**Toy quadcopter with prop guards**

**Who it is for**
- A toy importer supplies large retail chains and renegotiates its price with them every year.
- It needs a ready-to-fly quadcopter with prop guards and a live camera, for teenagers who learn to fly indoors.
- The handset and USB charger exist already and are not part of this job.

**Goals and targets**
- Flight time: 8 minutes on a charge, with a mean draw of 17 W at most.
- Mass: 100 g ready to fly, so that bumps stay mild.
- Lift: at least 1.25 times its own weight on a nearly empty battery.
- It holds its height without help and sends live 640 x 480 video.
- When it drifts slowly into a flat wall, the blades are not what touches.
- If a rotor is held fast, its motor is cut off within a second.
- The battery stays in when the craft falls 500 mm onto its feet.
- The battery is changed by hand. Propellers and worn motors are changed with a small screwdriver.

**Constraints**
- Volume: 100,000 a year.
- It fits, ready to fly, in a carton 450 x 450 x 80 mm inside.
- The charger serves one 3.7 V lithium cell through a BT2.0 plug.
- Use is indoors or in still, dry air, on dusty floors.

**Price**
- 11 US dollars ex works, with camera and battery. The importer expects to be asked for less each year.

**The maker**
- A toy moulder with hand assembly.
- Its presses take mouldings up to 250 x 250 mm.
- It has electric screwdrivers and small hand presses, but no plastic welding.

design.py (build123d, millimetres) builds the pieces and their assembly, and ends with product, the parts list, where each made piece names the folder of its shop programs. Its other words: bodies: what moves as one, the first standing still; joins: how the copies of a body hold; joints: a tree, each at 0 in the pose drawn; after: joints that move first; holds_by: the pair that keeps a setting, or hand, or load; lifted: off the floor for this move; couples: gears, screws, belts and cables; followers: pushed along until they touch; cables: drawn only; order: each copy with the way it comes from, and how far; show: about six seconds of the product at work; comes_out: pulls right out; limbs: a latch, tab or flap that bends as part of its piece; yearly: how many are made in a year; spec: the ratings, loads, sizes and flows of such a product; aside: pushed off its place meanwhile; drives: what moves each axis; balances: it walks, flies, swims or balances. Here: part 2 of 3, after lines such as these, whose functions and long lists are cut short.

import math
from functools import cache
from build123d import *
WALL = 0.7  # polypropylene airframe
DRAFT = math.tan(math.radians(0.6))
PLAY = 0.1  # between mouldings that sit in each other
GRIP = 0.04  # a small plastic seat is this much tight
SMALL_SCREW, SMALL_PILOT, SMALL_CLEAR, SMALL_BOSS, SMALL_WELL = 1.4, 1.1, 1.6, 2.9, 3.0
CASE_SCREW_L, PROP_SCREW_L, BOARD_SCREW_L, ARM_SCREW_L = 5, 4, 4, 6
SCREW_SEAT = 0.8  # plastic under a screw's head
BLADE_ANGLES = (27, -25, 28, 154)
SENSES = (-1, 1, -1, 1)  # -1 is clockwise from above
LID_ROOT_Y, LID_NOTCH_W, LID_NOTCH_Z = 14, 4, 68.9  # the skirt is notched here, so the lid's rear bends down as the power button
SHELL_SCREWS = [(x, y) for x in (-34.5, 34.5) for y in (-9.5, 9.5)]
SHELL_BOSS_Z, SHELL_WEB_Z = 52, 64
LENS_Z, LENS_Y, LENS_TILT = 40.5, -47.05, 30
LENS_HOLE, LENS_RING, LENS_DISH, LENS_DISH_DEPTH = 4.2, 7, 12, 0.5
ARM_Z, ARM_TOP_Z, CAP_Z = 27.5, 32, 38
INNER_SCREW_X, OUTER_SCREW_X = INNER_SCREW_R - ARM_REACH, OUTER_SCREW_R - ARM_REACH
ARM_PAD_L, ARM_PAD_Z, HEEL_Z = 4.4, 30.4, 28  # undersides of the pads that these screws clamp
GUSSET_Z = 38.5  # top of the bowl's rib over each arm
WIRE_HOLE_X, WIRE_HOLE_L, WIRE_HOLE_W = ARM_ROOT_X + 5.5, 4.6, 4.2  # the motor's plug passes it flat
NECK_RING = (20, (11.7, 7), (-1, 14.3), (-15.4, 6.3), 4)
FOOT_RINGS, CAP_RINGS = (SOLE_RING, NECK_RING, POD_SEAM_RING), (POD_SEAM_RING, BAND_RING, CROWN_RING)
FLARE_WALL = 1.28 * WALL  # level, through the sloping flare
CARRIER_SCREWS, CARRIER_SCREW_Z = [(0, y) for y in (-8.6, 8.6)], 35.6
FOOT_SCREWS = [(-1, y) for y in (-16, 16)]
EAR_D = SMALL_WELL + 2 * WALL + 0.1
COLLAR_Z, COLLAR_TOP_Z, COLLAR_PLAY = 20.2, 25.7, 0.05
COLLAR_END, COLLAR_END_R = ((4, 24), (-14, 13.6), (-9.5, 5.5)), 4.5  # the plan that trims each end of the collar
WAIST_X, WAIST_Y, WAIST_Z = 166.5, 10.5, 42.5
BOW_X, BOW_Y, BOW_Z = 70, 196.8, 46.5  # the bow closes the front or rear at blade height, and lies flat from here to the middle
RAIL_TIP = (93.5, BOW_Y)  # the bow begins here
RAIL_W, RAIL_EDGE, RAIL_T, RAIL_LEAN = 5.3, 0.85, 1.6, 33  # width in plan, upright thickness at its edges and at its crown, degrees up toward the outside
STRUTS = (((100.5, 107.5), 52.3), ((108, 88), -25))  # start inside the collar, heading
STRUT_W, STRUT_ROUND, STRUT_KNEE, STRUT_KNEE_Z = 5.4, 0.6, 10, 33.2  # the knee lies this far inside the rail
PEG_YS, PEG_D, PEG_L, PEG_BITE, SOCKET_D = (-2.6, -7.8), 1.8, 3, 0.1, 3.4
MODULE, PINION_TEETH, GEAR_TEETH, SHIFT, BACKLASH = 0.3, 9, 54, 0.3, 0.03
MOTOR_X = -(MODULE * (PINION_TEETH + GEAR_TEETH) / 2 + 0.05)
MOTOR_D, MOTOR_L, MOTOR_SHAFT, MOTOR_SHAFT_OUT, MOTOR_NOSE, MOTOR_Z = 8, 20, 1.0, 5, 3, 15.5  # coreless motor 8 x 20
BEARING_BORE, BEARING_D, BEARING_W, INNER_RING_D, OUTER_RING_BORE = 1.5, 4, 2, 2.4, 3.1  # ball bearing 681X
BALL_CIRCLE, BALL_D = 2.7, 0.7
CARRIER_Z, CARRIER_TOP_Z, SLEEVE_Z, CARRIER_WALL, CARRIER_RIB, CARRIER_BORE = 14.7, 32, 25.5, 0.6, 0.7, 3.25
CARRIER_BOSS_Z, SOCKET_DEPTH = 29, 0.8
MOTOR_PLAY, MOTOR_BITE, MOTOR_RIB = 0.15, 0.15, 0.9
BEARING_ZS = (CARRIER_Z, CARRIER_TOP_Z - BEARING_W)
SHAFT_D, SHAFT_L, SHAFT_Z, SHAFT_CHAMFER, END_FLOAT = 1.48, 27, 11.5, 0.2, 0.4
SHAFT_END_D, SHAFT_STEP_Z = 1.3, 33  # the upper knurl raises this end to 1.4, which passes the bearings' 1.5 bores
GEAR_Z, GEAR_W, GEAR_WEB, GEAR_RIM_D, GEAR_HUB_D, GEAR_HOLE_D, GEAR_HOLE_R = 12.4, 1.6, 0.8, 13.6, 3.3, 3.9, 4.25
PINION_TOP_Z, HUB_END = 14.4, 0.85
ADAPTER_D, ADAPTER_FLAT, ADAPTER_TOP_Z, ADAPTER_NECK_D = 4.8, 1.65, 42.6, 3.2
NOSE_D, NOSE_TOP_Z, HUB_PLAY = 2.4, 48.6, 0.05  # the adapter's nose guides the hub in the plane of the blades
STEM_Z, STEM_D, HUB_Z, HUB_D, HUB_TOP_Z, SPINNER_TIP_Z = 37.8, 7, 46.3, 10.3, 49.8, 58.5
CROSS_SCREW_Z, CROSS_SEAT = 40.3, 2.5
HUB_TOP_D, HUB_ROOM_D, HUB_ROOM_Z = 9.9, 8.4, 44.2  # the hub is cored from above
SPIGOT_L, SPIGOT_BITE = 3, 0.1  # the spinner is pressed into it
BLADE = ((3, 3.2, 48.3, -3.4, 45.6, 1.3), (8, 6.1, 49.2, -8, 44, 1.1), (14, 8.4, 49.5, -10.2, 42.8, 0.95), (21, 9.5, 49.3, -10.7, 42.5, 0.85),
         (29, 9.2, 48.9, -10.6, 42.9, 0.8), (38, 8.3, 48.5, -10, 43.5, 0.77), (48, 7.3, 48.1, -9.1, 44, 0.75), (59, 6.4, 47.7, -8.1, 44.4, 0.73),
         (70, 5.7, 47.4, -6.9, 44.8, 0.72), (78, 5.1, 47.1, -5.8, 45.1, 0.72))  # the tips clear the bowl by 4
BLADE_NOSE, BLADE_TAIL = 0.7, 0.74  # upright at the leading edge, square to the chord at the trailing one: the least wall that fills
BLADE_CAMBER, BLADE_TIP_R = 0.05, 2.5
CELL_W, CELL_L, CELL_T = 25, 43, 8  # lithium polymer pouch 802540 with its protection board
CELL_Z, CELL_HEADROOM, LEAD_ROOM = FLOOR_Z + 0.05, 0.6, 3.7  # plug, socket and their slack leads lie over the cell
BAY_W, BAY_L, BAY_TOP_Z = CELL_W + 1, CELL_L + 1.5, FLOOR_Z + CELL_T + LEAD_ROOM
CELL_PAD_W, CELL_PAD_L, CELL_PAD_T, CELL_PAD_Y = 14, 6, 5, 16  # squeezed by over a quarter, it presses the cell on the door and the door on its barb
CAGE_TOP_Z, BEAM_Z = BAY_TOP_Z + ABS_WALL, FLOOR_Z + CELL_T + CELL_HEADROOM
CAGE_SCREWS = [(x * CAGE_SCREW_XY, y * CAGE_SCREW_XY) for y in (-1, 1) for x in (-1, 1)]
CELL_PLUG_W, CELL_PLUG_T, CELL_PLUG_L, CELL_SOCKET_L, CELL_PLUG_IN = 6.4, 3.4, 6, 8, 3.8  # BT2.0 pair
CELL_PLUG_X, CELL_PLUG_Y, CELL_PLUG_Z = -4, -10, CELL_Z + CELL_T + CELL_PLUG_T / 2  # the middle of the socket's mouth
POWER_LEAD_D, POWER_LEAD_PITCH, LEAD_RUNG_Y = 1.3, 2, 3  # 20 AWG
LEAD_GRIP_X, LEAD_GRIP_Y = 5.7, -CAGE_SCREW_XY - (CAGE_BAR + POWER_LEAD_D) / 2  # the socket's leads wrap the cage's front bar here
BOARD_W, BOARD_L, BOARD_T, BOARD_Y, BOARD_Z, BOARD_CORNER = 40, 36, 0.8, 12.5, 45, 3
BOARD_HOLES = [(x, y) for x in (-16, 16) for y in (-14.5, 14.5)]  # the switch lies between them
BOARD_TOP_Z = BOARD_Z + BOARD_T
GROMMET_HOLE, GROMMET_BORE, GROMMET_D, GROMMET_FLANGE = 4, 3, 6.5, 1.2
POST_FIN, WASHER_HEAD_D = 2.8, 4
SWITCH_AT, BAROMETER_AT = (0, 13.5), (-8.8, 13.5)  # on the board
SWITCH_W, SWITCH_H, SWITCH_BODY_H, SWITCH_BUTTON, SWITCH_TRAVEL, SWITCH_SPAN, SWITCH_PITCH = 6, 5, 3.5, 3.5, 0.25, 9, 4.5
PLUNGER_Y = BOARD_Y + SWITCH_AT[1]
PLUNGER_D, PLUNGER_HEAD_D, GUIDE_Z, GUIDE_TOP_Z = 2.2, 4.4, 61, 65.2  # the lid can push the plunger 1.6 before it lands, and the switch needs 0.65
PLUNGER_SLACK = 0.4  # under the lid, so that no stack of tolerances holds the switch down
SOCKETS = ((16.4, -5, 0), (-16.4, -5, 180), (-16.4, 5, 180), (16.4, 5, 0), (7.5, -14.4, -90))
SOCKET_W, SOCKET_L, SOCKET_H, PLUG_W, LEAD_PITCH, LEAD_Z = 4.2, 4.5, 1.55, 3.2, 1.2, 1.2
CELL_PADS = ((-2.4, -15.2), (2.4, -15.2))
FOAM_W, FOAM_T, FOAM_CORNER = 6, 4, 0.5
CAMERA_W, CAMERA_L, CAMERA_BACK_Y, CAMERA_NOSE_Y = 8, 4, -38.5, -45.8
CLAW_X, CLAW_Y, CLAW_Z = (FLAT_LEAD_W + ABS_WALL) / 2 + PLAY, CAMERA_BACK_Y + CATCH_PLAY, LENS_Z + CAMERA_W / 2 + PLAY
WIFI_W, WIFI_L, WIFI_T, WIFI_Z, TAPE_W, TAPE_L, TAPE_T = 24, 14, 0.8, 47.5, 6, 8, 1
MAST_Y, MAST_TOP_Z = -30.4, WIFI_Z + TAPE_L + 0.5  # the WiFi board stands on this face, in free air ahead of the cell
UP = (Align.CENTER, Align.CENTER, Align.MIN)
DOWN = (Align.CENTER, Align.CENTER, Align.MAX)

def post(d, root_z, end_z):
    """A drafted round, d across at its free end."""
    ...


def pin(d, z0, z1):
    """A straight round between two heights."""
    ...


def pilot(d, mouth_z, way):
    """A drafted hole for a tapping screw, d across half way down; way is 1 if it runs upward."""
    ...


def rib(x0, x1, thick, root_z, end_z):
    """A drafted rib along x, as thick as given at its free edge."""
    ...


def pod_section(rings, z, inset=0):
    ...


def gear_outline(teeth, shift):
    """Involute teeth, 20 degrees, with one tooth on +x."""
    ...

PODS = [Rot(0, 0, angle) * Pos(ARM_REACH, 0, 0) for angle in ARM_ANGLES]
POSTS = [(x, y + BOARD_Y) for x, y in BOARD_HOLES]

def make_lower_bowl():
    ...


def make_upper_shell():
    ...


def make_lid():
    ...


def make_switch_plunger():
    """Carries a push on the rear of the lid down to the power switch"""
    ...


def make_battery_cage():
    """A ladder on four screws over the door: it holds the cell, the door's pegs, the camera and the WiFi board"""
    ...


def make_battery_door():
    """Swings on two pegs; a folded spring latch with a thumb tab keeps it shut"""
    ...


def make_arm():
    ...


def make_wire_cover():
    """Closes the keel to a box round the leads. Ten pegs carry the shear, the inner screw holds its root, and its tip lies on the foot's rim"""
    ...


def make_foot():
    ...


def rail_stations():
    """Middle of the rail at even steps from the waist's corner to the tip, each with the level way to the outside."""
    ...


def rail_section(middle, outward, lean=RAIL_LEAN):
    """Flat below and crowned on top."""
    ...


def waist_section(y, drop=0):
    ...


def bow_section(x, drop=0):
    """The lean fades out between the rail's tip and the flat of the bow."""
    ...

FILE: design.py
def strut_rows(start, heading):
    """Rows of (distance from the start, top, depth, upright thickness of the web, skew) along a strut; the last ones lie along the rail."""
    frame = Plane(Location(start, heading))
    rail = [frame.to_local_coords(middle) for middle, _ in rail_stations()]
    a, b = next((a, b) for a, b in zip(rail, rail[1:]) if a.Y <= 0 < b.Y)
    meet, skew = a + (b - a) * (a.Y / (a.Y - b.Y)), (b - a).X / (b - a).Y
    knee, lean = meet.X - STRUT_KNEE, math.tan(math.radians(RAIL_LEAN))
    root, edge = COLLAR_TOP_Z - 0.05, RAIL_W / 2 + 0.3
    return ((0, root, 5.3, 0.8, 0), (5, root, 5.3, 0.8, 0), (8, root - 0.7, 4.4, 0.75, 0), (13, root - 0.6, 3.8, WALL, 0),
            (knee - 5, STRUT_KNEE_Z - 0.9, 2.7, WALL, 0), (knee - 2.5, STRUT_KNEE_Z - 0.1, 3, 0.85, 0), (knee - 0.5, STRUT_KNEE_Z + 1.4, 3.7, 1.2, skew / 2), (knee + 1.5, STRUT_KNEE_Z + 4, 4.6, 1.5, skew),
            (meet.X - edge, meet.Z - edge * lean + 0.6, 3.8, 1.5, skew), (meet.X + 0.5, meet.Z + 0.5 * lean + 0.4, 1.5, 1.1, skew))


def strut_section(x, top, depth, web, skew):
    """A channel, open below, with draft inside and out and round shoulders."""
    wide, draft = STRUT_W / 2, 0.05
    half = [(wide - WALL - 2 * draft, top - web), (wide - WALL - draft, top - depth), (wide - draft, top - depth), (wide, top)]
    section = Face(Wire.make_polygon([(x + skew * y, y, z) for y, z in half + [(-y, z) for y, z in reversed(half)]]))
    return section.fillet_2d(STRUT_ROUND, section.vertices().group_by(Axis.Z)[-1])


def collar_body(outside):
    """The flare of the foot, grown by so much, in the guard's quarter."""
    return PODS[3] * Solid.make_loft([pod_section(FOOT_RINGS, z, -outside).outer_wire() for z in (COLLAR_Z, COLLAR_TOP_Z)], ruled=True)


@cache
def guard_quarter():
    """Collar, two struts and the rail from the middle of the waist to the middle of the bow."""
    stations = rail_stations()
    with BuildPart() as guard:
        loft([rail_section(*station) for station in stations])
        fade = [RAIL_TIP[0] + (BOW_X - RAIL_TIP[0]) * k / 5 for k in range(6)]
        loft([bow_section(x) for x in (*fade, 0)], ruled=True)
        loft([waist_section(0), waist_section(WAIST_Y)], ruled=True)
        for start, heading in STRUTS:
            loft([Location(start, heading) * strut_section(*row) for row in strut_rows(start, heading)], ruled=True)
        with BuildPart():
            add(collar_body(COLLAR_PLAY + FLARE_WALL))
            with BuildSketch(PODS[3]) as plan:
                half = [(COLLAR_END[0][1], COLLAR_END[0][1]), *COLLAR_END]
                Polygon(*half, *[(x, -y) for x, y in reversed(half)], align=None)
                fillet(plan.vertices().group_by(Axis.X)[0], COLLAR_END_R)
            extrude(amount=CAP_Z, mode=Mode.INTERSECT)
        ears = [PODS[3] * Pos(x, y) for x, y in FOOT_SCREWS]
        add(collar_body(COLLAR_PLAY) - [ear * post(EAR_D, NECK_RING[0], COLLAR_TOP_Z) for ear in ears], mode=Mode.SUBTRACT)
        with Locations(*ears):
            add(post(SMALL_WELL, NECK_RING[0], COLLAR_TOP_Z - SCREW_SEAT), mode=Mode.SUBTRACT)
            add(pin(SMALL_CLEAR, NECK_RING[0], COLLAR_TOP_Z), mode=Mode.SUBTRACT)
    return guard.part


def make_socket_guard():
    """The quarter whose tongues lie under its neighbours' ends."""
    drop, below = RAIL_T, PEG_L + 0.6
    waist_pegs, bow_pegs = [(WAIST_X, y) for y in PEG_YS], [(x, BOW_Y) for x in PEG_YS]
    with BuildPart() as guard:
        add(guard_quarter())
        loft([bow_section(5, 0.2), bow_section(1.5, drop / 2), bow_section(0, drop + COLLAR_PLAY), bow_section(0.2 - WAIST_Y, drop + COLLAR_PLAY)], ruled=True)
        loft([waist_section(-WAIST_Y + 0.2, drop), waist_section(0, drop), waist_section(1.5, drop / 2), waist_section(5, 0.2)], ruled=True)
        with BuildPart():
            with Locations(*waist_pegs):
                add(post(SOCKET_D, WAIST_Z + RAIL_T, WAIST_Z - below))
            split(bisect_by=Plane((WAIST_X, 0, WAIST_Z - drop), z_dir=(-math.tan(math.radians(RAIL_LEAN)), 0, 1)), keep=Keep.BOTTOM)
        with Locations(*bow_pegs):
            add(post(SOCKET_D, BOW_Z - drop, BOW_Z - below))
        for pegs, z in ((waist_pegs, WAIST_Z), (bow_pegs, BOW_Z)):
            with BuildSketch(Plane.XY.offset(z - below)):  # six flats bite the round peg
                with Locations(*pegs):
                    RegularPolygon((PEG_D - PEG_BITE) / 2, 6, major_radius=False)
            extrude(amount=RAIL_T + below, mode=Mode.SUBTRACT)
    return guard.part


def make_peg_guard():
    """The mirrored quarter, with two pegs under each end."""
    with BuildPart() as guard:
        add(mirror(guard_quarter(), Plane.XZ, mode=Mode.PRIVATE))
        with Locations(*[(WAIST_X, y, WAIST_Z - PEG_L - 0.3) for y in PEG_YS], *[(-x, -BOW_Y, BOW_Z - PEG_L - 0.3) for x in PEG_YS]):
            Cone(PEG_D / 2 - 0.3, PEG_D / 2, 0.3, align=UP)
            with Locations((0, 0, 0.3)):
                Cylinder(PEG_D / 2, PEG_L, align=UP)
    return guard.part


# ================================================================ rotor drive
def make_carrier():
    """Holds the motor and both bearings at the gears' centre distance."""
    tube, sleeve = BEARING_D + 2 * CARRIER_WALL, MOTOR_D + MOTOR_PLAY + 2 * CARRIER_WALL
    boss_top = CARRIER_SCREW_Z - SCREW_SEAT
    with BuildPart() as carrier:
        add(post(tube, CARRIER_TOP_Z, CARRIER_Z))
        add(Pos(MOTOR_X, 0) * post(sleeve, CARRIER_TOP_Z, SLEEVE_Z))
        add(rib(MOTOR_X + MOTOR_NOSE / 2 + 0.6, 0, CARRIER_RIB, CARRIER_TOP_Z, CARRIER_Z))  # what the bore leaves of its end is a toe under the motor's front face
        add(Rot(0, 0, 90) * rib(CARRIER_SCREWS[0][1], CARRIER_SCREWS[1][1], CARRIER_RIB, CARRIER_TOP_Z, CARRIER_BOSS_Z + 0.2))
        for x, y in CARRIER_SCREWS:  # a stay from each boss to the motor's sleeve keeps the drive from rocking about the line of its screws
            stay = rib(0, math.hypot(MOTOR_X - x, y), CARRIER_RIB, CARRIER_TOP_Z, CARRIER_BOSS_Z + 0.2)
            add(Location((x, y), math.degrees(math.atan2(-y, MOTOR_X - x))) * stay)
        with Locations(*CARRIER_SCREWS):
            add(post(SMALL_BOSS, CARRIER_TOP_Z, CARRIER_BOSS_Z))
            add(pin(SMALL_BOSS, CARRIER_TOP_Z, boss_top))
            add(pilot(SMALL_PILOT, boss_top, -1), mode=Mode.SUBTRACT)
        with BuildPart(mode=Mode.SUBTRACT):  # two crush ribs press the 8 mm can against a third, which sets the centre distance
            with Locations((MOTOR_X, 0)):
                add(post(MOTOR_D + MOTOR_PLAY, CARRIER_TOP_Z, SLEEVE_Z))
                add(pin(MOTOR_D + MOTOR_PLAY, MOTOR_Z, SLEEVE_Z))
            for angle, bite in ((0, 0), (120, MOTOR_BITE), (240, MOTOR_BITE)):
                with Locations(Location((MOTOR_X, 0, MOTOR_Z), angle) * Pos(MOTOR_D / 2 - bite, 0)):
                    Box(1, MOTOR_RIB, CARRIER_TOP_Z - MOTOR_Z, align=(Align.MIN, Align.CENTER, Align.MIN), mode=Mode.SUBTRACT)
            with Locations((MOTOR_X, 0, CARRIER_TOP_Z)):
                Cone(MOTOR_D / 2 - 2 * MOTOR_BITE, MOTOR_D / 2 + 0.25, 0.8, align=DOWN)
        add(post(CARRIER_BORE, CARRIER_TOP_Z, CARRIER_Z), mode=Mode.SUBTRACT)
        for z in BEARING_ZS:  # seats for 681X; gear and adapter keep each bearing on its shoulder
            add(pin(BEARING_D - GRIP, z, z + BEARING_W), mode=Mode.SUBTRACT)
        with Locations((0, 0, CARRIER_TOP_Z - 0.3), Location((0, 0, CARRIER_Z + 0.3), (180, 0, 0))):
            Cone(BEARING_D / 2 - GRIP, BEARING_D / 2 + 0.12, 0.3, align=UP, mode=Mode.SUBTRACT)
    return carrier.part


def make_spur_gear():
    hub_top = CARRIER_Z - END_FLOAT / 2
    with BuildPart() as gear:
        extrude(Pos(0, 0, GEAR_Z) * gear_outline(GEAR_TEETH, -SHIFT), GEAR_W, dir=(0, 0, 1))
        with Locations((0, 0, GEAR_Z), (0, 0, GEAR_Z + GEAR_W)):  # a web in the middle of the rim
            Cylinder(GEAR_RIM_D / 2, GEAR_W - GEAR_WEB, mode=Mode.SUBTRACT)
        with Locations((0, 0, GEAR_Z)), PolarLocations(GEAR_HOLE_R, 5):
            Cylinder(GEAR_HOLE_D / 2, GEAR_W, align=UP, mode=Mode.SUBTRACT)
        add(post(GEAR_HUB_D, GEAR_Z + GEAR_W, SHAFT_Z - HUB_END))
        with Locations((0, 0, GEAR_Z + GEAR_W)):  # its nose bears on the inner ring only
            Cone(GEAR_HUB_D / 2, INNER_RING_D / 2 + 0.1, hub_top - GEAR_Z - GEAR_W, align=UP)
        add(pin(SHAFT_D - GRIP, SHAFT_Z, hub_top), mode=Mode.SUBTRACT)
        with Locations((0, 0, hub_top)):
            Cone(SHAFT_D / 2 - GRIP, SHAFT_D / 2 + 0.12, 0.3, align=DOWN, mode=Mode.SUBTRACT)
    return gear.part


def make_pinion():
    shaft_end = MOTOR_Z - MOTOR_SHAFT_OUT
    with BuildPart() as pinion:
        extrude(Location((0, 0, shaft_end - HUB_END), 180) * gear_outline(PINION_TEETH, SHIFT), PINION_TOP_Z - shaft_end + HUB_END, dir=(0, 0, 1))
        add(pin(MOTOR_SHAFT - GRIP, shaft_end, PINION_TOP_Z), mode=Mode.SUBTRACT)
        with Locations((0, 0, PINION_TOP_Z)):
            Cone(MOTOR_SHAFT / 2 - GRIP, MOTOR_SHAFT / 2 + 0.12, 0.3, align=DOWN, mode=Mode.SUBTRACT)
    return pinion.part


def shaft_profile():
    r, end, top = SHAFT_D / 2, SHAFT_END_D / 2, SHAFT_Z + SHAFT_L
    return [(0, SHAFT_Z), (r - SHAFT_CHAMFER, SHAFT_Z), (r, SHAFT_Z + SHAFT_CHAMFER), (r, SHAFT_STEP_Z - SHAFT_CHAMFER), (end, SHAFT_STEP_Z),
            (end, top - SHAFT_CHAMFER), (end - SHAFT_CHAMFER, top), (0, top)]


def make_rotor_shaft():
    """Knurled at both ends, for the gear and the adapter; only the thinner end goes through the bearings."""
    with BuildPart() as shaft:
        with BuildSketch(Plane.XZ):
            Polygon(*shaft_profile(), align=None)
        revolve(axis=Axis.Z)
    return shaft.part


def make_propeller_adapter():
    """Its flat drives the propeller, which stands on the flat's step; body and nose keep it square, and the cross screw carries the lift."""
    low, r, nose = CARRIER_TOP_Z + END_FLOAT / 2, ADAPTER_D / 2, NOSE_D / 2
    top_r = r - DRAFT * (ADAPTER_TOP_Z - STEM_Z)
    with BuildPart() as adapter:
        with BuildSketch(Plane.XZ):
            Polygon((0, low), (INNER_RING_D / 2 + 0.1, low), (ADAPTER_NECK_D / 2 - 0.1, low + 0.5), (ADAPTER_NECK_D / 2, STEM_Z - 1), (r, STEM_Z),
                    (top_r, ADAPTER_TOP_Z - 0.4), (top_r - 0.4, ADAPTER_TOP_Z), (nose + DRAFT * (NOSE_TOP_Z - ADAPTER_TOP_Z), ADAPTER_TOP_Z),
                    (nose, NOSE_TOP_Z - 0.3), (nose - 0.3, NOSE_TOP_Z), (0, NOSE_TOP_Z), align=None)
        revolve(axis=Axis.Z)
        with BuildSketch(Plane.YZ):
            Polygon((-ADAPTER_FLAT, STEM_Z), (-ADAPTER_FLAT + 0.07, ADAPTER_TOP_Z), (-ADAPTER_D, ADAPTER_TOP_Z), (-ADAPTER_D, STEM_Z), align=None)
        extrude(amount=ADAPTER_D, both=True, mode=Mode.SUBTRACT)
        add(pin(SHAFT_D - GRIP, low, SHAFT_STEP_Z), mode=Mode.SUBTRACT)
        add(pin(SHAFT_END_D - GRIP, low, SHAFT_Z + SHAFT_L), mode=Mode.SUBTRACT)
        with Locations((0, 0, low)):
            Cone(SHAFT_D / 2 + 0.12, SHAFT_D / 2 - GRIP, 0.3, align=UP, mode=Mode.SUBTRACT)
        with Locations((0, 0, CROSS_SCREW_Z)):
            Cylinder(SMALL_PILOT / 2, 2 * ADAPTER_D, rotation=(90, 0, 0), mode=Mode.SUBTRACT)
    return adapter.part


# ================================================================ propeller
def blade_line(row):
    """Leading edge, crown and trailing edge of a section, half way up its thickness."""
    r, lead_y, lead_z, trail_y, trail_z, _ = row
    lead, trail = Vector(r, lead_y, lead_z), Vector(r, trail_y, trail_z)
    return lead, (lead + trail) / 2 + Vector(0, 0, BLADE_CAMBER * (lead - trail).length), trail


def blade_section(row):
    lead, crown, trail = blade_line(row)
    chord = lead - trail
    nose, half, tail = (Vector(0, 0, thick / 2) for thick in (BLADE_NOSE, row[5], BLADE_TAIL * chord.length / chord.Y))
    return Face(Wire([Edge.make_three_point_arc(lead + nose, crown + half, trail + tail), Edge.make_line(trail + tail, trail - tail),
                      Edge.make_three_point_arc(trail - tail, crown - half, lead - nose), Edge.make_line(lead - nose, lead + nose)]))


@cache
def make_anticlockwise_propeller():
    bore, guide, room = (ADAPTER_D + HUB_PLAY) / 2, (NOSE_D + HUB_PLAY) / 2, HUB_ROOM_D / 2
    step_z = ADAPTER_TOP_Z + 0.2
    with BuildPart() as blade:
        loft([blade_section(row) for row in BLADE])
        radius, lead, _, trail = BLADE[-1][:4]
        with BuildSketch() as tip:  # round corners at the tip
            Polygon((0, 3 * trail), (radius - 6, 3 * trail), (radius - 6, trail - 1), (radius - 0.1, trail), (radius - 0.4, lead), (radius - 6, lead + 0.7), (radius - 6, 3 * lead), (0, 3 * lead), align=None)
            fillet([v for v in tip.vertices() if v.X > radius - 1], BLADE_TIP_R)
        extrude(amount=SPINNER_TIP_Z, mode=Mode.INTERSECT)
    with BuildPart() as propeller:
        with BuildSketch(Plane.XZ):  # stem and hub
            Polygon((0, STEM_Z), (STEM_D / 2, STEM_Z), (STEM_D / 2 + 0.1, HUB_Z - 3), (HUB_D / 2, HUB_Z), (HUB_TOP_D / 2, HUB_TOP_Z), (0, HUB_TOP_Z), align=None)
        revolve(axis=Axis.Z)
        with PolarLocations(0, 2):
            add(blade.part)
        with BuildPart(mode=Mode.SUBTRACT):  # the room under the spinner, round a tube that two ribs tie to the blades
            with BuildSketch(Plane.XZ):
                Polygon((0, NOSE_TOP_Z), (guide + WALL, NOSE_TOP_Z), (guide + WALL + 0.1, HUB_ROOM_Z), (room - 1, HUB_ROOM_Z), (room - 0.04, HUB_Z), (room, HUB_TOP_Z - SPIGOT_L),
                        (room, HUB_TOP_Z), (0, HUB_TOP_Z), align=None)
            revolve(axis=Axis.Z)
            add(rib(-HUB_D, HUB_D, WALL, HUB_ROOM_Z, HUB_TOP_Z - SPIGOT_L - 0.2), mode=Mode.SUBTRACT)
        with BuildPart(mode=Mode.SUBTRACT):  # stepped bore with a flat, on the adapter's tapers
            with BuildSketch(Plane.XZ):
                Polygon((0, STEM_Z), (bore + 0.3, STEM_Z), (bore, STEM_Z + 0.3), (bore - DRAFT * (step_z - STEM_Z), step_z), (guide + 0.3, step_z),
                        (guide + DRAFT * (NOSE_TOP_Z - step_z), step_z + 0.3), (guide, NOSE_TOP_Z), (0, NOSE_TOP_Z), align=None)
            revolve(axis=Axis.Z)
            split(bisect_by=Plane((0, -ADAPTER_FLAT - PLAY / 2, STEM_Z), z_dir=(0, 1, -DRAFT)))
        with BuildSketch(Plane.XZ.offset(CROSS_SEAT)):  # the cross screw lies in a counterbore
            with Locations((0, CROSS_SCREW_Z)):
                Circle(SMALL_WELL / 2)
        extrude(amount=STEM_D, mode=Mode.SUBTRACT)
        with BuildSketch(Plane.XZ):
            with Locations((0, CROSS_SCREW_Z)):
                Circle(SMALL_CLEAR / 2)
        extrude(amount=CROSS_SEAT, mode=Mode.SUBTRACT)
    return propeller.part


def make_clockwise_propeller():
    with BuildPart() as propeller:
        add(mirror(make_anticlockwise_propeller(), Plane.XZ, mode=Mode.PRIVATE))
    return propeller.part


def make_spinner():
    base, height, spigot = HUB_TOP_D / 2, SPINNER_TIP_Z - HUB_TOP_Z, (HUB_ROOM_D + SPIGOT_BITE) / 2
    end_z, inside = HUB_TOP_Z - SPIGOT_L, spigot - WALL
    waist_z, top_z = HUB_TOP_Z + 0.44 * height, SPINNER_TIP_Z - WALL - 0.05
    with BuildPart() as spinner:
        with BuildSketch(Plane.XZ):
            with BuildLine():
                Spline((base, HUB_TOP_Z), (0.82 * base, HUB_TOP_Z + 0.52 * height), (0.48 * base, HUB_TOP_Z + 0.88 * height), (0, SPINNER_TIP_Z), tangents=((-0.08, 1), (-1, 0)))
                Line((0, SPINNER_TIP_Z), (0, top_z))
                Spline((0, top_z), (0.39 * base, HUB_TOP_Z + 0.81 * height), (inside - 0.08, waist_z), tangents=((1, 0), (0.25, -1)))  # hollow
                Polyline((inside - 0.08, waist_z), (inside, end_z), (spigot - 0.2, end_z), (spigot, end_z + 0.3), (spigot, HUB_TOP_Z), (base, HUB_TOP_Z))
            make_face()
        revolve(axis=Axis.Z)
    return spinner.part


# ================================================================ board and die-cut pieces
def make_flight_board():
    with BuildPart() as board:
        with BuildSketch():
            RectangleRounded(BOARD_W, BOARD_L, BOARD_CORNER)
            with Locations(*BOARD_HOLES):
                Circle(GROMMET_HOLE / 2, mode=Mode.SUBTRACT)
        extrude(amount=BOARD_T)
    return board.part


def make_barometer_foam():
    with BuildPart() as foam:
        with BuildSketch():
            RectangleRounded(FOAM_W, FOAM_W, FOAM_CORNER)
        extrude(amount=FOAM_T)
    return foam.part


def make_battery_pad():
    with BuildPart() as pad:
        with BuildSketch():
            RectangleRounded(CELL_PAD_W, CELL_PAD_L, FOAM_CORNER)
        extrude(amount=CELL_PAD_T)
    return pad.part


def make_tape_pad():
    with BuildPart() as pad:
        with BuildSketch():
            RectangleRounded(TAPE_W, TAPE_L, FOAM_CORNER)
        extrude(amount=TAPE_T)
    return pad.part


# ================================================================ bought parts
def make_screw(d, length, washer=0):
    """Pan head tapping screw with a cross recess; the head bears on z = 0."""
    head, high = 1.9 * d, 0.83 * d
    with BuildPart() as screw:
        with BuildSketch(Plane.XZ):
            Polygon((0, -length), (0.15, -length), (d / 2, 0.8 * d - length), (d / 2, 0), (head / 2, 0), (head / 2, 0.6 * high), (0.35 * head, high), (0, high), align=None)
        revolve(axis=Axis.Z)
        if washer:
            Cylinder(washer / 2, 0.3, align=UP)
        with Locations((0, 0, high)), PolarLocations(0, 2, angular_range=180):
            Box(d, 0.25 * d, high / 2, align=DOWN, mode=Mode.SUBTRACT)
    return screw.part


def make_motor_can():
    """The front face lies on z = 0 and the shaft points to +z."""
    with BuildPart() as can:
        Cylinder(MOTOR_D / 2, MOTOR_L, align=DOWN)
        fillet(can.edges().group_by(Axis.Z)[-1], 0.4)
        Cylinder(MOTOR_NOSE / 2, 0.5, align=UP)
        with Locations((0, 0, -MOTOR_L)):
            Cylinder(MOTOR_D / 2 - 0.5, 0.8, mode=Mode.SUBTRACT)
        add(pin(MOTOR_SHAFT + 0.06, 2 - MOTOR_L, 0.5), mode=Mode.SUBTRACT)
    return can.part


def make_motor_shaft():
    with BuildPart() as shaft:
        add(pin(MOTOR_SHAFT, 3 - MOTOR_L, MOTOR_SHAFT_OUT))
        chamfer(shaft.edges().group_by(Axis.Z)[-1], 0.1)
        with BuildSketch(Plane.XY.offset(MOTOR_SHAFT_OUT)):  # straight knurl under the pinion
            with PolarLocations(MOTOR_SHAFT / 2, 10):
                Rectangle(0.08, 0.08, rotation=45)
        extrude(amount=MOTOR_Z - MOTOR_SHAFT_OUT - PINION_TOP_Z, mode=Mode.SUBTRACT)
    return shaft.part


def make_bearing_outer_ring():
    with BuildPart() as ring:
        Cylinder(BEARING_D / 2, BEARING_W, align=UP)
        Cylinder(OUTER_RING_BORE / 2, BEARING_W, align=UP, mode=Mode.SUBTRACT)
        add(pin(OUTER_RING_BORE, 0.15, BEARING_W - 0.15))  # shields and balls
        Cylinder(INNER_RING_D / 2 + 0.03, BEARING_W, align=UP, mode=Mode.SUBTRACT)
        with Locations((0, 0, BEARING_W / 2)):
            Torus(BALL_CIRCLE / 2, BALL_D / 2)
    return ring.part


def make_bearing_inner_ring():
    with BuildPart() as ring:
        Cylinder(INNER_RING_D / 2, BEARING_W, align=UP)
        Cylinder(BEARING_BORE / 2, BEARING_W, align=UP, mode=Mode.SUBTRACT)
        with Locations((0, 0, BEARING_W / 2)):  # raceway
            Torus(BALL_CIRCLE / 2, BALL_D / 2 + 0.02, mode=Mode.SUBTRACT)
    return ring.part


def make_grommet():
    """The board's underside lies on z = 0."""
    with BuildPart() as grommet:
        with Locations((0, 0, -GROMMET_FLANGE / 2), (0, 0, BOARD_T + GROMMET_FLANGE / 2)):
            Cylinder(GROMMET_D / 2, GROMMET_FLANGE)
        fillet(grommet.edges(), 0.4 * GROMMET_FLANGE)
        Cylinder(GROMMET_HOLE / 2, BOARD_T, align=UP)
        add(pin(GROMMET_BORE, -GROMMET_FLANGE, BOARD_T + GROMMET_FLANGE), mode=Mode.SUBTRACT)
    return grommet.part


def make_switch_body():
    with BuildPart() as body:
        Box(SWITCH_W, SWITCH_W, SWITCH_BODY_H, align=UP)
        with GridLocations(0, SWITCH_PITCH, 1, 2):
            Box(SWITCH_SPAN, 0.7, 0.3, align=UP)
        with Locations((0, 0, SWITCH_BODY_H)):
            Cylinder(SWITCH_BUTTON / 2 + 0.1, 2.6, mode=Mode.SUBTRACT)
    return body.part


def make_switch_button():
    with BuildPart() as button:
        add(pin(SWITCH_BUTTON, SWITCH_BODY_H - 0.8, SWITCH_H))
        chamfer(button.faces().sort_by(Axis.Z)[-1].edges(), 0.15)
    return button.part


def make_board_socket():
    """Pico-EZmate, two poles: the plug is pushed in from above and its leads leave toward +x."""
    with BuildPart() as socket:
        Box(SOCKET_L, SOCKET_W, SOCKET_H, align=UP)
        with BuildSketch(Plane.XY.offset(0.3)):  # its taper is the key
            Trapezoid(PLUG_W, SOCKET_L - 1, 86, rotation=-90)
        extrude(amount=SOCKET_H, mode=Mode.SUBTRACT)
        with Locations((SOCKET_L / 2, 0, SOCKET_H)):
            Box(2, LEAD_PITCH + 0.8, 0.7, align=DOWN, mode=Mode.SUBTRACT)
    return socket.part


def make_lead_plug():
    with BuildPart() as plug:
        with BuildSketch(Plane.XY.offset(0.3)):
            Trapezoid(PLUG_W + GRIP, SOCKET_L - 1 + GRIP, 86, rotation=-90)
        extrude(amount=SOCKET_H - 0.2)
    return plug.part


def make_cell():
    with BuildPart() as cell:
        Box(CELL_W, CELL_L, CELL_T, align=UP)
        fillet(cell.edges().filter_by(Axis.Y), 1.2)
    return cell.part


def make_cell_socket():
    """BT2.0, open toward -z."""
    with BuildPart() as socket:
        Box(CELL_PLUG_W, CELL_PLUG_T, CELL_SOCKET_L, align=UP)
        with BuildSketch():
            Trapezoid(CELL_PLUG_W - 1, CELL_PLUG_T - 1, 75)
        extrude(amount=CELL_PLUG_IN + 0.2, mode=Mode.SUBTRACT)
    return socket.part


def make_cell_plug():
    with BuildPart() as plug:
        Box(CELL_PLUG_W, CELL_PLUG_T, CELL_PLUG_L, align=DOWN)
        with BuildSketch():
            Trapezoid(CELL_PLUG_W - 1 + GRIP, CELL_PLUG_T - 1 + GRIP, 75)
        extrude(amount=CELL_PLUG_IN)
    return plug.part


def make_camera_head():
    """Its back lies on z = 0 and it looks along +z."""
    reach = CAMERA_BACK_Y - CAMERA_NOSE_Y
    with BuildPart() as camera:
        Box(CAMERA_W, CAMERA_W, CAMERA_L, align=UP)
        Cylinder(3, CAMERA_L + 0.8, align=UP)
        Cylinder(LENS_HOLE / 2 - PLAY, reach, align=UP)
        with Locations((0, 0, reach)):
            Cone(0.7, 1.4, 0.5, align=DOWN, mode=Mode.SUBTRACT)
    return camera.part


def make_wifi_board():
    with BuildPart() as module:
        Box(WIFI_W, WIFI_L, WIFI_T, align=UP)
        with Locations((4, -1, WIFI_T)):
            Box(7, 7, 0.9, align=UP)
        with Locations((-5, -2, WIFI_T)):
            Box(5, 4, 0.9, align=UP)
        with Locations((0, WIFI_L / 2 - 1.5, WIFI_T)):  # socket for the camera's flat lead
            Box(8, 3, 1, align=UP)
    return module.part


# ================================================================ where the copies stand
BOARD = Pos(0, BOARD_Y, BOARD_Z)
BOARD_TOP = Pos(0, BOARD_Y, BOARD_TOP_Z)
FLIP = Rot(180, 0, 0)
ROTORS = [Pos(pod.position) * Rot(0, 0, angle) for pod, angle in zip(PODS, BLADE_ANGLES)]
HUBS = [rotor * Rot(0, 0, 90 - 90 * sense) for rotor, sense in zip(ROTORS, SENSES)]  # the flat lies on the cross screw's side
MOTORS = [pod * Pos(MOTOR_X, 0, MOTOR_Z) * FLIP for pod in PODS]
SOCKET_PLACES = [BOARD_TOP * Location((x, y), angle) for x, y, angle in SOCKETS]

CONNECTOR = Pos(CELL_PLUG_X, CELL_PLUG_Y, CELL_PLUG_Z) * Rot(-90, 0, 0)
MAST_FACE = Pos(0, MAST_Y, MAST_TOP_Z) * Rot(90 - math.degrees(DRAFT), 0, 0)
WIFI = MAST_FACE * Pos(0, WIFI_Z + WIFI_L / 2 - MAST_TOP_Z, TAPE_T)

if __name__ == "__main__":
    arm, cover, foot, carrier = make_arm(), make_wire_cover(), make_foot(), make_carrier()
    socket_guard, peg_guard = make_socket_guard(), make_peg_guard()
    gear, pinion, shaft, adapter = make_spur_gear(), make_pinion(), make_rotor_shaft(), make_propeller_adapter()
    clockwise, anticlockwise, spinner = make_clockwise_propeller(), make_anticlockwise_propeller(), make_spinner()
    can, motor_shaft, outer_ring, inner_ring = make_motor_can(), make_motor_shaft(), make_bearing_outer_ring(), make_bearing_inner_ring()
    grommet, socket, plug = make_grommet(), make_board_socket(), make_lead_plug()
    case_screw, arm_screw = make_screw(SMALL_SCREW, CASE_SCREW_L), make_screw(SMALL_SCREW, ARM_SCREW_L)
    prop_screw, board_screw = make_screw(SMALL_SCREW, PROP_SCREW_L), make_screw(SMALL_SCREW, BOARD_SCREW_L, WASHER_HEAD_D)
    assembly = Compound(children=[
        Location() * make_lower_bowl(),  # Lower bowl-1
        Location() * make_upper_shell(),  # Upper shell-1
        Location() * make_lid(),  # Lid-1
        Pos(0, PLUNGER_Y, 0) * make_switch_plunger(),  # Switch plunger-1
        Location() * make_battery_cage(),  # Battery cage-1
        Location() * make_battery_door(),  # Battery door-1
        *[pod * arm for pod in PODS],  # Arm
        *[pod * cover for pod in PODS],  # Wire cover
        *[pod * foot for pod in PODS],  # Foot
        *[Rot(0, 0, angle) * socket_guard for angle in (0, 180)],  # Socket guard
        *[Rot(0, 0, angle) * peg_guard for angle in (0, 180)],  # Peg guard
        *[pod * carrier for pod in PODS],  # Carrier
        *[place * can for place in MOTORS],  # Motor can
        *[place * motor_shaft for place in MOTORS],  # Motor shaft
        *[pod * Pos(MOTOR_X, 0, 0) * pinion for pod in PODS],  # Pinion
        *[pod * gear for pod in PODS],  # Spur gear
        *[pod * shaft for pod in PODS],  # Rotor shaft
        *[pod * Pos(0, 0, z) * outer_ring for z in BEARING_ZS for pod in PODS],  # Bearing outer ring
        *[pod * Pos(0, 0, z) * inner_ring for z in BEARING_ZS for pod in PODS],  # Bearing inner ring
        *[hub * adapter for hub in HUBS],  # Propeller adapter
        *[rotor * clockwise for rotor in ROTORS[0::2]],  # Clockwise propeller
        *[rotor * anticlockwise for rotor in ROTORS[1::2]],  # Anticlockwise propeller
        *[rotor * spinner for rotor in ROTORS],  # Spinner
        BOARD * make_flight_board(),  # Flight board-1
        *[BOARD * Pos(x, y) * grommet for x, y in BOARD_HOLES],  # Grommet
        BOARD_TOP * Pos(*BAROMETER_AT) * make_barometer_foam(),  # Barometer foam-1
        BOARD_TOP * Pos(*SWITCH_AT) * make_switch_body(),  # Switch body-1
        BOARD_TOP * Pos(*SWITCH_AT) * make_switch_button(),  # Switch button-1
        *[place * socket for place in SOCKET_PLACES],  # Board socket
        *[place * plug for place in SOCKET_PLACES],  # Lead plug
        Pos(0, 0, CELL_Z) * make_cell(),  # Battery-1
        Pos(0, CELL_PAD_Y, BAY_TOP_Z) * FLIP * make_battery_pad(),  # Battery pad-1
        CONNECTOR * make_cell_socket(),  # Battery socket-1
        CONNECTOR * make_cell_plug(),  # Battery plug-1
        Pos(0, CAMERA_BACK_Y, LENS_Z) * Rot(90, 0, 0) * make_camera_head(),  # Camera head-1
        MAST_FACE * Pos(0, -TAPE_L / 2) * make_tape_pad(),  # Tape pad-1
        WIFI * make_wifi_board(),  # WiFi board-1
        *[pod * Pos(x, 0, z) * FLIP * arm_screw for x, z in ((INNER_SCREW_X, HEEL_Z - SCREW_SEAT), (OUTER_SCREW_X, ARM_PAD_Z)) for pod in PODS],  # Arm screw
        *[pod * Pos(x, y, CARRIER_SCREW_Z) * case_screw for pod in PODS for x, y in CARRIER_SCREWS],  # Carrier screw
        *[pod * Pos(x, y, COLLAR_TOP_Z - SCREW_SEAT) * FLIP * case_screw for pod in PODS for x, y in FOOT_SCREWS],  # Foot screw
        *[Pos(x, y, SHELL_BOSS_Z - SCREW_SEAT) * FLIP * case_screw for x, y in SHELL_SCREWS],  # Shell screw
        *[Pos(x, y, CAGE_TOP_Z) * case_screw for x, y in CAGE_SCREWS],  # Cage screw
        *[Pos(x, y, BOARD_TOP_Z + GROMMET_FLANGE) * board_screw for x, y in POSTS],  # Board screw
        *[hub * Pos(0, -CROSS_SEAT, CROSS_SCREW_Z) * Rot(90, 0, 0) * prop_screw for hub in HUBS],  # Propeller screw
    ])


# ================================================================ product
def point(place, x=0, y=0, z=0):
    return [round(v, 2) for v in (place * Pos(x, y, z)).position]


def way(place, x=0, y=0, z=0):
    return [round(v, 3) for v in ((place * Pos(x, y, z)).position - place.position).normalized()]


def copies(name, count):
    return [f"{name}-{k}" for k in range(1, count + 1)]


def made(name, material, finish):
    return {name: {"folder": name.lower().replace(" ", "_"), "material": material, "finish": finish}}


def lead(d, colour, *through, on=()):
    """on: the bodies that carry its first points; the others lie on the frame."""
    bodies = [*on, *["frame"] * len(through)]
    return {"d": d, "finish": f"{colour} plastic", "through": [[body, [round(v, 2) for v in at], along] for body, (at, along) in zip(bodies, through)]}


def cell_lead(side, colour):
    """From the cell's front end, folded back over it to the plug."""
    x, z, bend = CELL_PLUG_X + side * POWER_LEAD_PITCH / 2, CELL_PLUG_Z, 3 * POWER_LEAD_D
    y = -CELL_L / 2 - 3
    return lead(POWER_LEAD_D, colour, ([x, -CELL_L / 2, z - 2 * bend], FORWARD), ([x, y, z - 2 * bend], FORWARD), ([x, y - bend, z - bend], ABOVE), ([x, y, z], AFT),
                ([x, CELL_PLUG_Y - CELL_PLUG_L, z], AFT), on=["battery"] * 5)


def socket_lead(side, colour, pad):
    """From the socket in a free loop of 50 mm over the cell, then round the cage's front bar and down into the board."""
    x, back, z, bend = CELL_PLUG_X + side * POWER_LEAD_PITCH / 2, LEAD_GRIP_X - side * (POWER_LEAD_D + 0.1) / 2, CELL_PLUG_Z - 1, 3 * POWER_LEAD_D
    y, radius = CELL_PLUG_Y + CELL_SOCKET_L + 8, (back - x) / 2
    return lead(POWER_LEAD_D, colour, ([x, CELL_PLUG_Y + CELL_SOCKET_L, CELL_PLUG_Z], AFT), ([x, y, z], AFT), ([x + radius, y + radius, z], [1, 0, 0]), ([back, y, z], FORWARD),
                ([back, LEAD_GRIP_Y + bend, z], FORWARD), ([back, LEAD_GRIP_Y, z + bend], ABOVE), ([back, LEAD_GRIP_Y, BOARD_TOP_Z], ABOVE),
                ([(back + pad[0]) / 2, (LEAD_GRIP_Y + BOARD_Y + pad[1]) / 2, BOARD_TOP_Z + 8 + side], way(Location(), pad[0] - back, BOARD_Y + pad[1] - LEAD_GRIP_Y)),
                (point(BOARD_TOP, *pad), BELOW), on=["socket"] * 4)


def motor_lead(k, side, colour):
    """From the motor's rear cap, down into the arm, along it between the ribs, up through the seat and to its plug."""
    pod, socket, y = PODS[k], SOCKET_PLACES[k], side * LEAD_PITCH / 2
    run_z, rise_y = ARM_Z + 2.2, SENSES[k] * -1.35 + side * 0.35
    return lead(0.6, colour, (point(pod, MOTOR_X - 1, y, MOTOR_Z + MOTOR_L - 0.2), way(pod, -1, 0, 1.2)), (point(pod, MOTOR_X - 4, y, CAP_Z - 1.5), way(pod, -1)),
                (point(pod, -17.2, y, 33), way(pod, -0.15, 0, -1)), (point(pod, -22, y, run_z), way(pod, -1)), (point(pod, -58, y, run_z), way(pod, -1)),
                (point(pod, OUTER_SCREW_X, y, ARM_Z), way(pod, -1)), (point(pod, WIRE_HOLE_X, rise_y, ARM_TOP_Z - 1), ABOVE), (point(pod, WIRE_HOLE_X, rise_y, GUSSET_Z + 1), ABOVE),
                (point(socket, 5, y, LEAD_Z), way(socket, -1)), (point(socket, SOCKET_L / 2 - 0.5, y, LEAD_Z), way(socket, -1)))


def drive_steps(n):
    """One arm with its drive, built aside."""
    rings = lambda k: [f"Bearing outer ring-{k}", f"Bearing inner ring-{k}"]
    return [{"group": f"motor {n}", "steps": [{"put": [f"Motor can-{n}", f"Motor shaft-{n}"]}, {"put": [f"Pinion-{n}"], "from": BELOW, "travel": 8}]},
            {"group": f"spindle {n}", "steps": [{"put": [f"Spur gear-{n}"]}, {"put": [f"Rotor shaft-{n}"], "from": ABOVE, "travel": 10}]},
            {"group": f"drive {n}", "steps": [{"put": [f"Carrier-{n}"]}, {"put": rings(n), "from": BELOW, "travel": 6}, {"put": rings(n + 4), "from": ABOVE, "travel": 8},
                                              {"put": [f"@motor {n}"], "from": ABOVE, "travel": 30}, {"put": [f"@spindle {n}"], "from": BELOW, "travel": 35},
                                              {"put": [f"Propeller adapter-{n}"], "from": ABOVE, "travel": 12}]},
            {"group": f"arm {n}", "steps": [{"put": [f"Arm-{n}"]}, {"put": [f"@drive {n}"], "from": BELOW, "travel": 25},
                                            {"put": [f"Carrier screw-{2 * n - 1}", f"Carrier screw-{2 * n}"], "from": ABOVE, "travel": 12}]}]


ABOVE, BELOW, FORWARD, AFT = [0, 0, 1], [0, 0, -1], [0, -1, 0], [0, 1, 0]
PINK, WHITE = "#ff8fb0 plastic", "white plastic"
NUMBERS = (1, 2, 3, 4)
NAMES = ("front left", "front right", "rear right", "rear left")
PROPELLERS = ("Clockwise propeller-1", "Anticlockwise propeller-1", "Clockwise propeller-2", "Anticlockwise propeller-2")
MOTOR = {"bought": "coreless motor 8 x 20, knurled shaft 1, 3.7 V, 45000 rpm"}
BEARING = {"bought": "ball bearing 681X ZZ, 1.5 x 4 x 2", "material": "bearing steel 100Cr6", "finish": "steel"}
SWITCH = {"bought": "tactile switch 6 x 6 x 5, surface mount, 4 N"}
CASE_SCREW = {"bought": f"TAPPING {SMALL_SCREW}x{CASE_SCREW_L}"}
MOTOR_NM_PER_A, GEAR_EFFICIENCY, MOTOR_IDLE_A, MOTOR_RATED_A, MOTOR_PEAK_A, ROTOR_RPM = 0.00078, 0.9, 0.1, 1.8, 2.4, 4500
VOLTS, ROTOR_LIFT = 3.7, 0.6
LATCH_PUSH, DOOR_OPEN, CELL_OUT, UNPLUG = 10, 90, 25, 16
OPEN_BAY = {"latch": LATCH_PUSH, "door": DOOR_OPEN}
DOOR_ASIDE = {"Battery door-1": [0, -60, -30]}  # the door hangs open
LID_PUSH = round(math.degrees((PLUNGER_SLACK + SWITCH_TRAVEL) / (PLUNGER_Y + PLUNGER_HEAD_D / 2 - LID_ROOT_Y)), 2)

# Each rotor lifts a quarter of the weight at 3600 rpm and 1 A, and 0.4 to 0.5 N flat out, from a nearly empty to a full cell.
# Rails: the cell gives 3.7 V (3.0 to 4.2), 4 A in hover, 7.5 A flat out and 10 A at most, through the BT2.0 pair and two 20 AWG leads to J1. Its protection board is the fuse.
#   VBAT feeds the four motors, each through its own low-side MOSFET (Q1 to Q4, 5 A) with a flyback diode, a 3 A Pico-EZmate socket (J2 to J5) and two leads in its arm.
#   A 15 milliohm shunt under each MOSFET goes to an analogue input of its own. A blocked motor (0.83 ohm) would draw 5 A: the controller reads each pulse,
#   shortens it to hold 2.4 A, and stops all four motors when one has stayed at that limit for half a second.
#   The power button SW1 carries 0.1 mA: it only starts the 3.0 V regulator (0.2 A), which the controller then holds on. That rail feeds controller, inertial sensor, barometer and radio.
#   Two lights on the board take 20 mA from VBAT through Q6.
#   The camera's WiFi board takes 0.3 A from VBAT through the switch Q5, socket J6 and two leads; the camera head hangs on its flat lead.
#   There are no brakes, encoders or fans. On a second push on the button the controller drops the regulator, and resistors then hold all four gates low.
#   The socket's leads are soldered to J1 before the board is fitted. Socket and plug come out of the bay with the cell, and are parted outside it.
CABLES = [motor_lead(k, side, colour) for k, sense in enumerate(SENSES) for side, colour in zip((-1, 1), ("red", "blue") if sense < 0 else ("white", "black"))]
for side, colour, pad in zip((1, -1), ("red", "black"), CELL_PADS):
    CABLES += [cell_lead(side, colour), socket_lead(side, colour, pad)]
for side, colour in zip((-1, 1), ("red", "black")):  # the WiFi board's supply: plus on pin 1, as on the motors' sockets
    CABLES += [lead(0.6, colour, (point(SOCKET_PLACES[4], SOCKET_L / 2 - 0.5, side * LEAD_PITCH / 2, LEAD_Z), FORWARD), ([LEAD_GRIP_X + 4 + side * LEAD_PITCH / 2, LEAD_GRIP_Y, WIFI_Z + 4], FORWARD),
                    (point(WIFI, WIFI_W / 2 - 2 + side * LEAD_PITCH / 2, 3 - WIFI_L / 2, WIFI_T / 2), FORWARD))]
# The camera's flat lead rises in front of the WiFi board, and turns down into the socket on its top edge.
CABLES.append(lead(0.2, "orange", ([0, CAMERA_BACK_Y, LENS_Z + 3], AFT), ([0, CAMERA_BACK_Y + 2.5, CLAW_Z + 2], ABOVE), (point(WIFI, 0, WIFI_L / 2, WIFI_T + 3.5), ABOVE),
                   (point(WIFI, 0, WIFI_L / 2 + 2, WIFI_T + 2), AFT), (point(WIFI, 0, WIFI_L / 2, WIFI_T + 0.5), BELOW)))

product = {
    "name": "Toy quadcopter with propeller guards",
    "yearly": 100000,
    "balances": True,
    "pieces": {
        **made("Lower bowl", "PP", PINK), **made("Upper shell", "PP", WHITE), **made("Lid", "PP", PINK), **made("Switch plunger", "ABS", WHITE),
        **made("Battery cage", "ABS", WHITE), **made("Battery door", "PP", PINK),
        **made("Arm", "PP", PINK), **made("Wire cover", "PP", PINK), **made("Foot", "PP", PINK), **made("Socket guard", "PP", PINK), **made("Peg guard", "PP", PINK),
        **made("Carrier", "PA6", WHITE), **made("Pinion", "PA6", WHITE), **made("Spur gear", "acetal (POM)", WHITE),
        **made("Rotor shaft", "stainless steel 304", "steel"), **made("Propeller adapter", "acetal (POM)", WHITE),
        **made("Clockwise propeller", "PP", WHITE), **made("Anticlockwise propeller", "PP", WHITE), **made("Spinner", "PP", WHITE),
        **made("Flight board", "FR4", "red plastic"),  # the red is its solder mask
        **made("Barometer foam", "foam", "black foam"), **made("Tape pad", "foam", "white foam"),
        **made("Battery pad", "foam", "black foam"),
        "Motor can": {**MOTOR, "material": "steel, nickel plated", "finish": "nickel", "grams": 4.66},
        "Motor shaft": {**MOTOR, "material": "stainless steel", "finish": "steel", "grams": 0.18},
        "Bearing outer ring": {**BEARING, "grams": 0.08},
        "Bearing inner ring": {**BEARING, "grams": 0.04},
        "Grommet": {"bought": "rubber grommet for a 4 mm hole, 4 x 3, 0.8 mm panel", "material": "rubber", "finish": "black rubber", "grams": 0.1},
        "Switch body": {**SWITCH, "material": "pa6", "finish": "black plastic", "grams": 0.25},
        "Switch button": {**SWITCH, "material": "pom", "finish": "grey plastic", "grams": 0.03},
        "Board socket": {"bought": "Pico-EZmate socket, 2 poles, 3 A", "material": "LCP with tinned contacts", "finish": "black plastic", "grams": 0.03},
        "Lead plug": {"bought": "Pico-EZmate plug, 2 poles, 3 A", "material": "PA6", "finish": WHITE, "grams": 0.03},
        "Battery": {"bought": "lithium polymer pouch cell 802540, 3.7 V, 650 mAh, 25 C, with protection board and thermistor", "material": "foil pouch, lithium polymer", "finish": "silver foil", "grams": 16},
        "Battery socket": {"bought": "BT2.0 socket, 2 poles, 9 A, 15 A peak", "material": "PA6", "finish": WHITE, "grams": 0.2},
        "Battery plug": {"bought": "BT2.0 plug, 2 poles, 9 A, 15 A peak", "material": "PA6", "finish": WHITE, "grams": 0.2},
        "Camera head": {"bought": "camera head 640 x 480 with lens, 8 x 8", "material": "PC", "finish": "black plastic", "grams": 0.4},
        "WiFi board": {"bought": "WiFi video module 3.7 V 1 W with printed aerial", "material": "FR4", "finish": "green paint", "grams": 1.0},
        "Arm screw": {"bought": f"TAPPING {SMALL_SCREW}x{ARM_SCREW_L}"},
        "Carrier screw": CASE_SCREW, "Foot screw": CASE_SCREW, "Shell screw": CASE_SCREW, "Cage screw": CASE_SCREW,
        "Propeller screw": {"bought": f"TAPPING {SMALL_SCREW}x{PROP_SCREW_L}"},
        "Board screw": {"bought": "washer head tapping screw 1.4 x 4", "material": "steel", "finish": "zinc steel",
                        "threads": [{"male": True, "d": SMALL_SCREW, "pitch": -0.6, "from": [0, 0, 0], "to": [0, 0, -BOARD_SCREW_L]}]},
    },
    "bodies": {
        "frame": ["Lower bowl-1"],
        **{f"{name} rotor": [f"Rotor shaft-{n}", f"Spur gear-{n}", f"Propeller adapter-{n}", propeller, f"Spinner-{n}", f"Propeller screw-{n}", f"Bearing inner ring-{n}", f"Bearing inner ring-{n + 4}"]
           for n, name, propeller in zip(NUMBERS, NAMES, PROPELLERS)},
        **{f"{name} armature": [f"Motor shaft-{n}", f"Pinion-{n}"] for n, name in zip(NUMBERS, NAMES)},
        "door": ["Battery door-1"],
        "battery": ["Battery-1", "Battery plug-1"],
        "socket": ["Battery socket-1"],
        "button": ["Switch button-1", "Switch plunger-1"],
    },
    "joins": [
        ["Lid-1", "Upper shell-1", "snap"], ["Switch plunger-1", "Switch button-1", "rests"],
        ["Peg guard-1", "Socket guard-1", "press"], ["Peg guard-2", "Socket guard-2", "press"],  # at the waists
        ["Peg guard-1", "Socket guard-2", "press"], ["Peg guard-2", "Socket guard-1", "press"],  # in the front and rear bows
        ["Battery plug-1", "Battery-1", "rests"],
        *[[f"Spinner-{n}", propeller, "press"] for n, propeller in zip(NUMBERS, PROPELLERS)],
        ["Battery pad-1", "Battery cage-1", "glue"],
        ["Tape pad-1", "Battery cage-1", "glue"], ["WiFi board-1", "Tape pad-1", "glue"], ["Barometer foam-1", "Flight board-1", "glue"], ["Switch body-1", "Flight board-1", "solder"],
        *[[socket, "Flight board-1", "solder"] for socket in copies("Board socket", 5)],
        *[[plug, socket, "press"] for plug, socket in zip(copies("Lead plug", 5), copies("Board socket", 5))],  # held by their friction latches
        *[[a, b, "press"] for n in NUMBERS for a, b in (
            (f"Wire cover-{n}", f"Arm-{n}"), (f"Motor can-{n}", f"Carrier-{n}"), (f"Bearing outer ring-{n}", f"Carrier-{n}"), (f"Bearing outer ring-{n + 4}", f"Carrier-{n}"), (f"Pinion-{n}", f"Motor shaft-{n}"),
            (f"Spur gear-{n}", f"Rotor shaft-{n}"), (f"Propeller adapter-{n}", f"Rotor shaft-{n}"))],
    ],
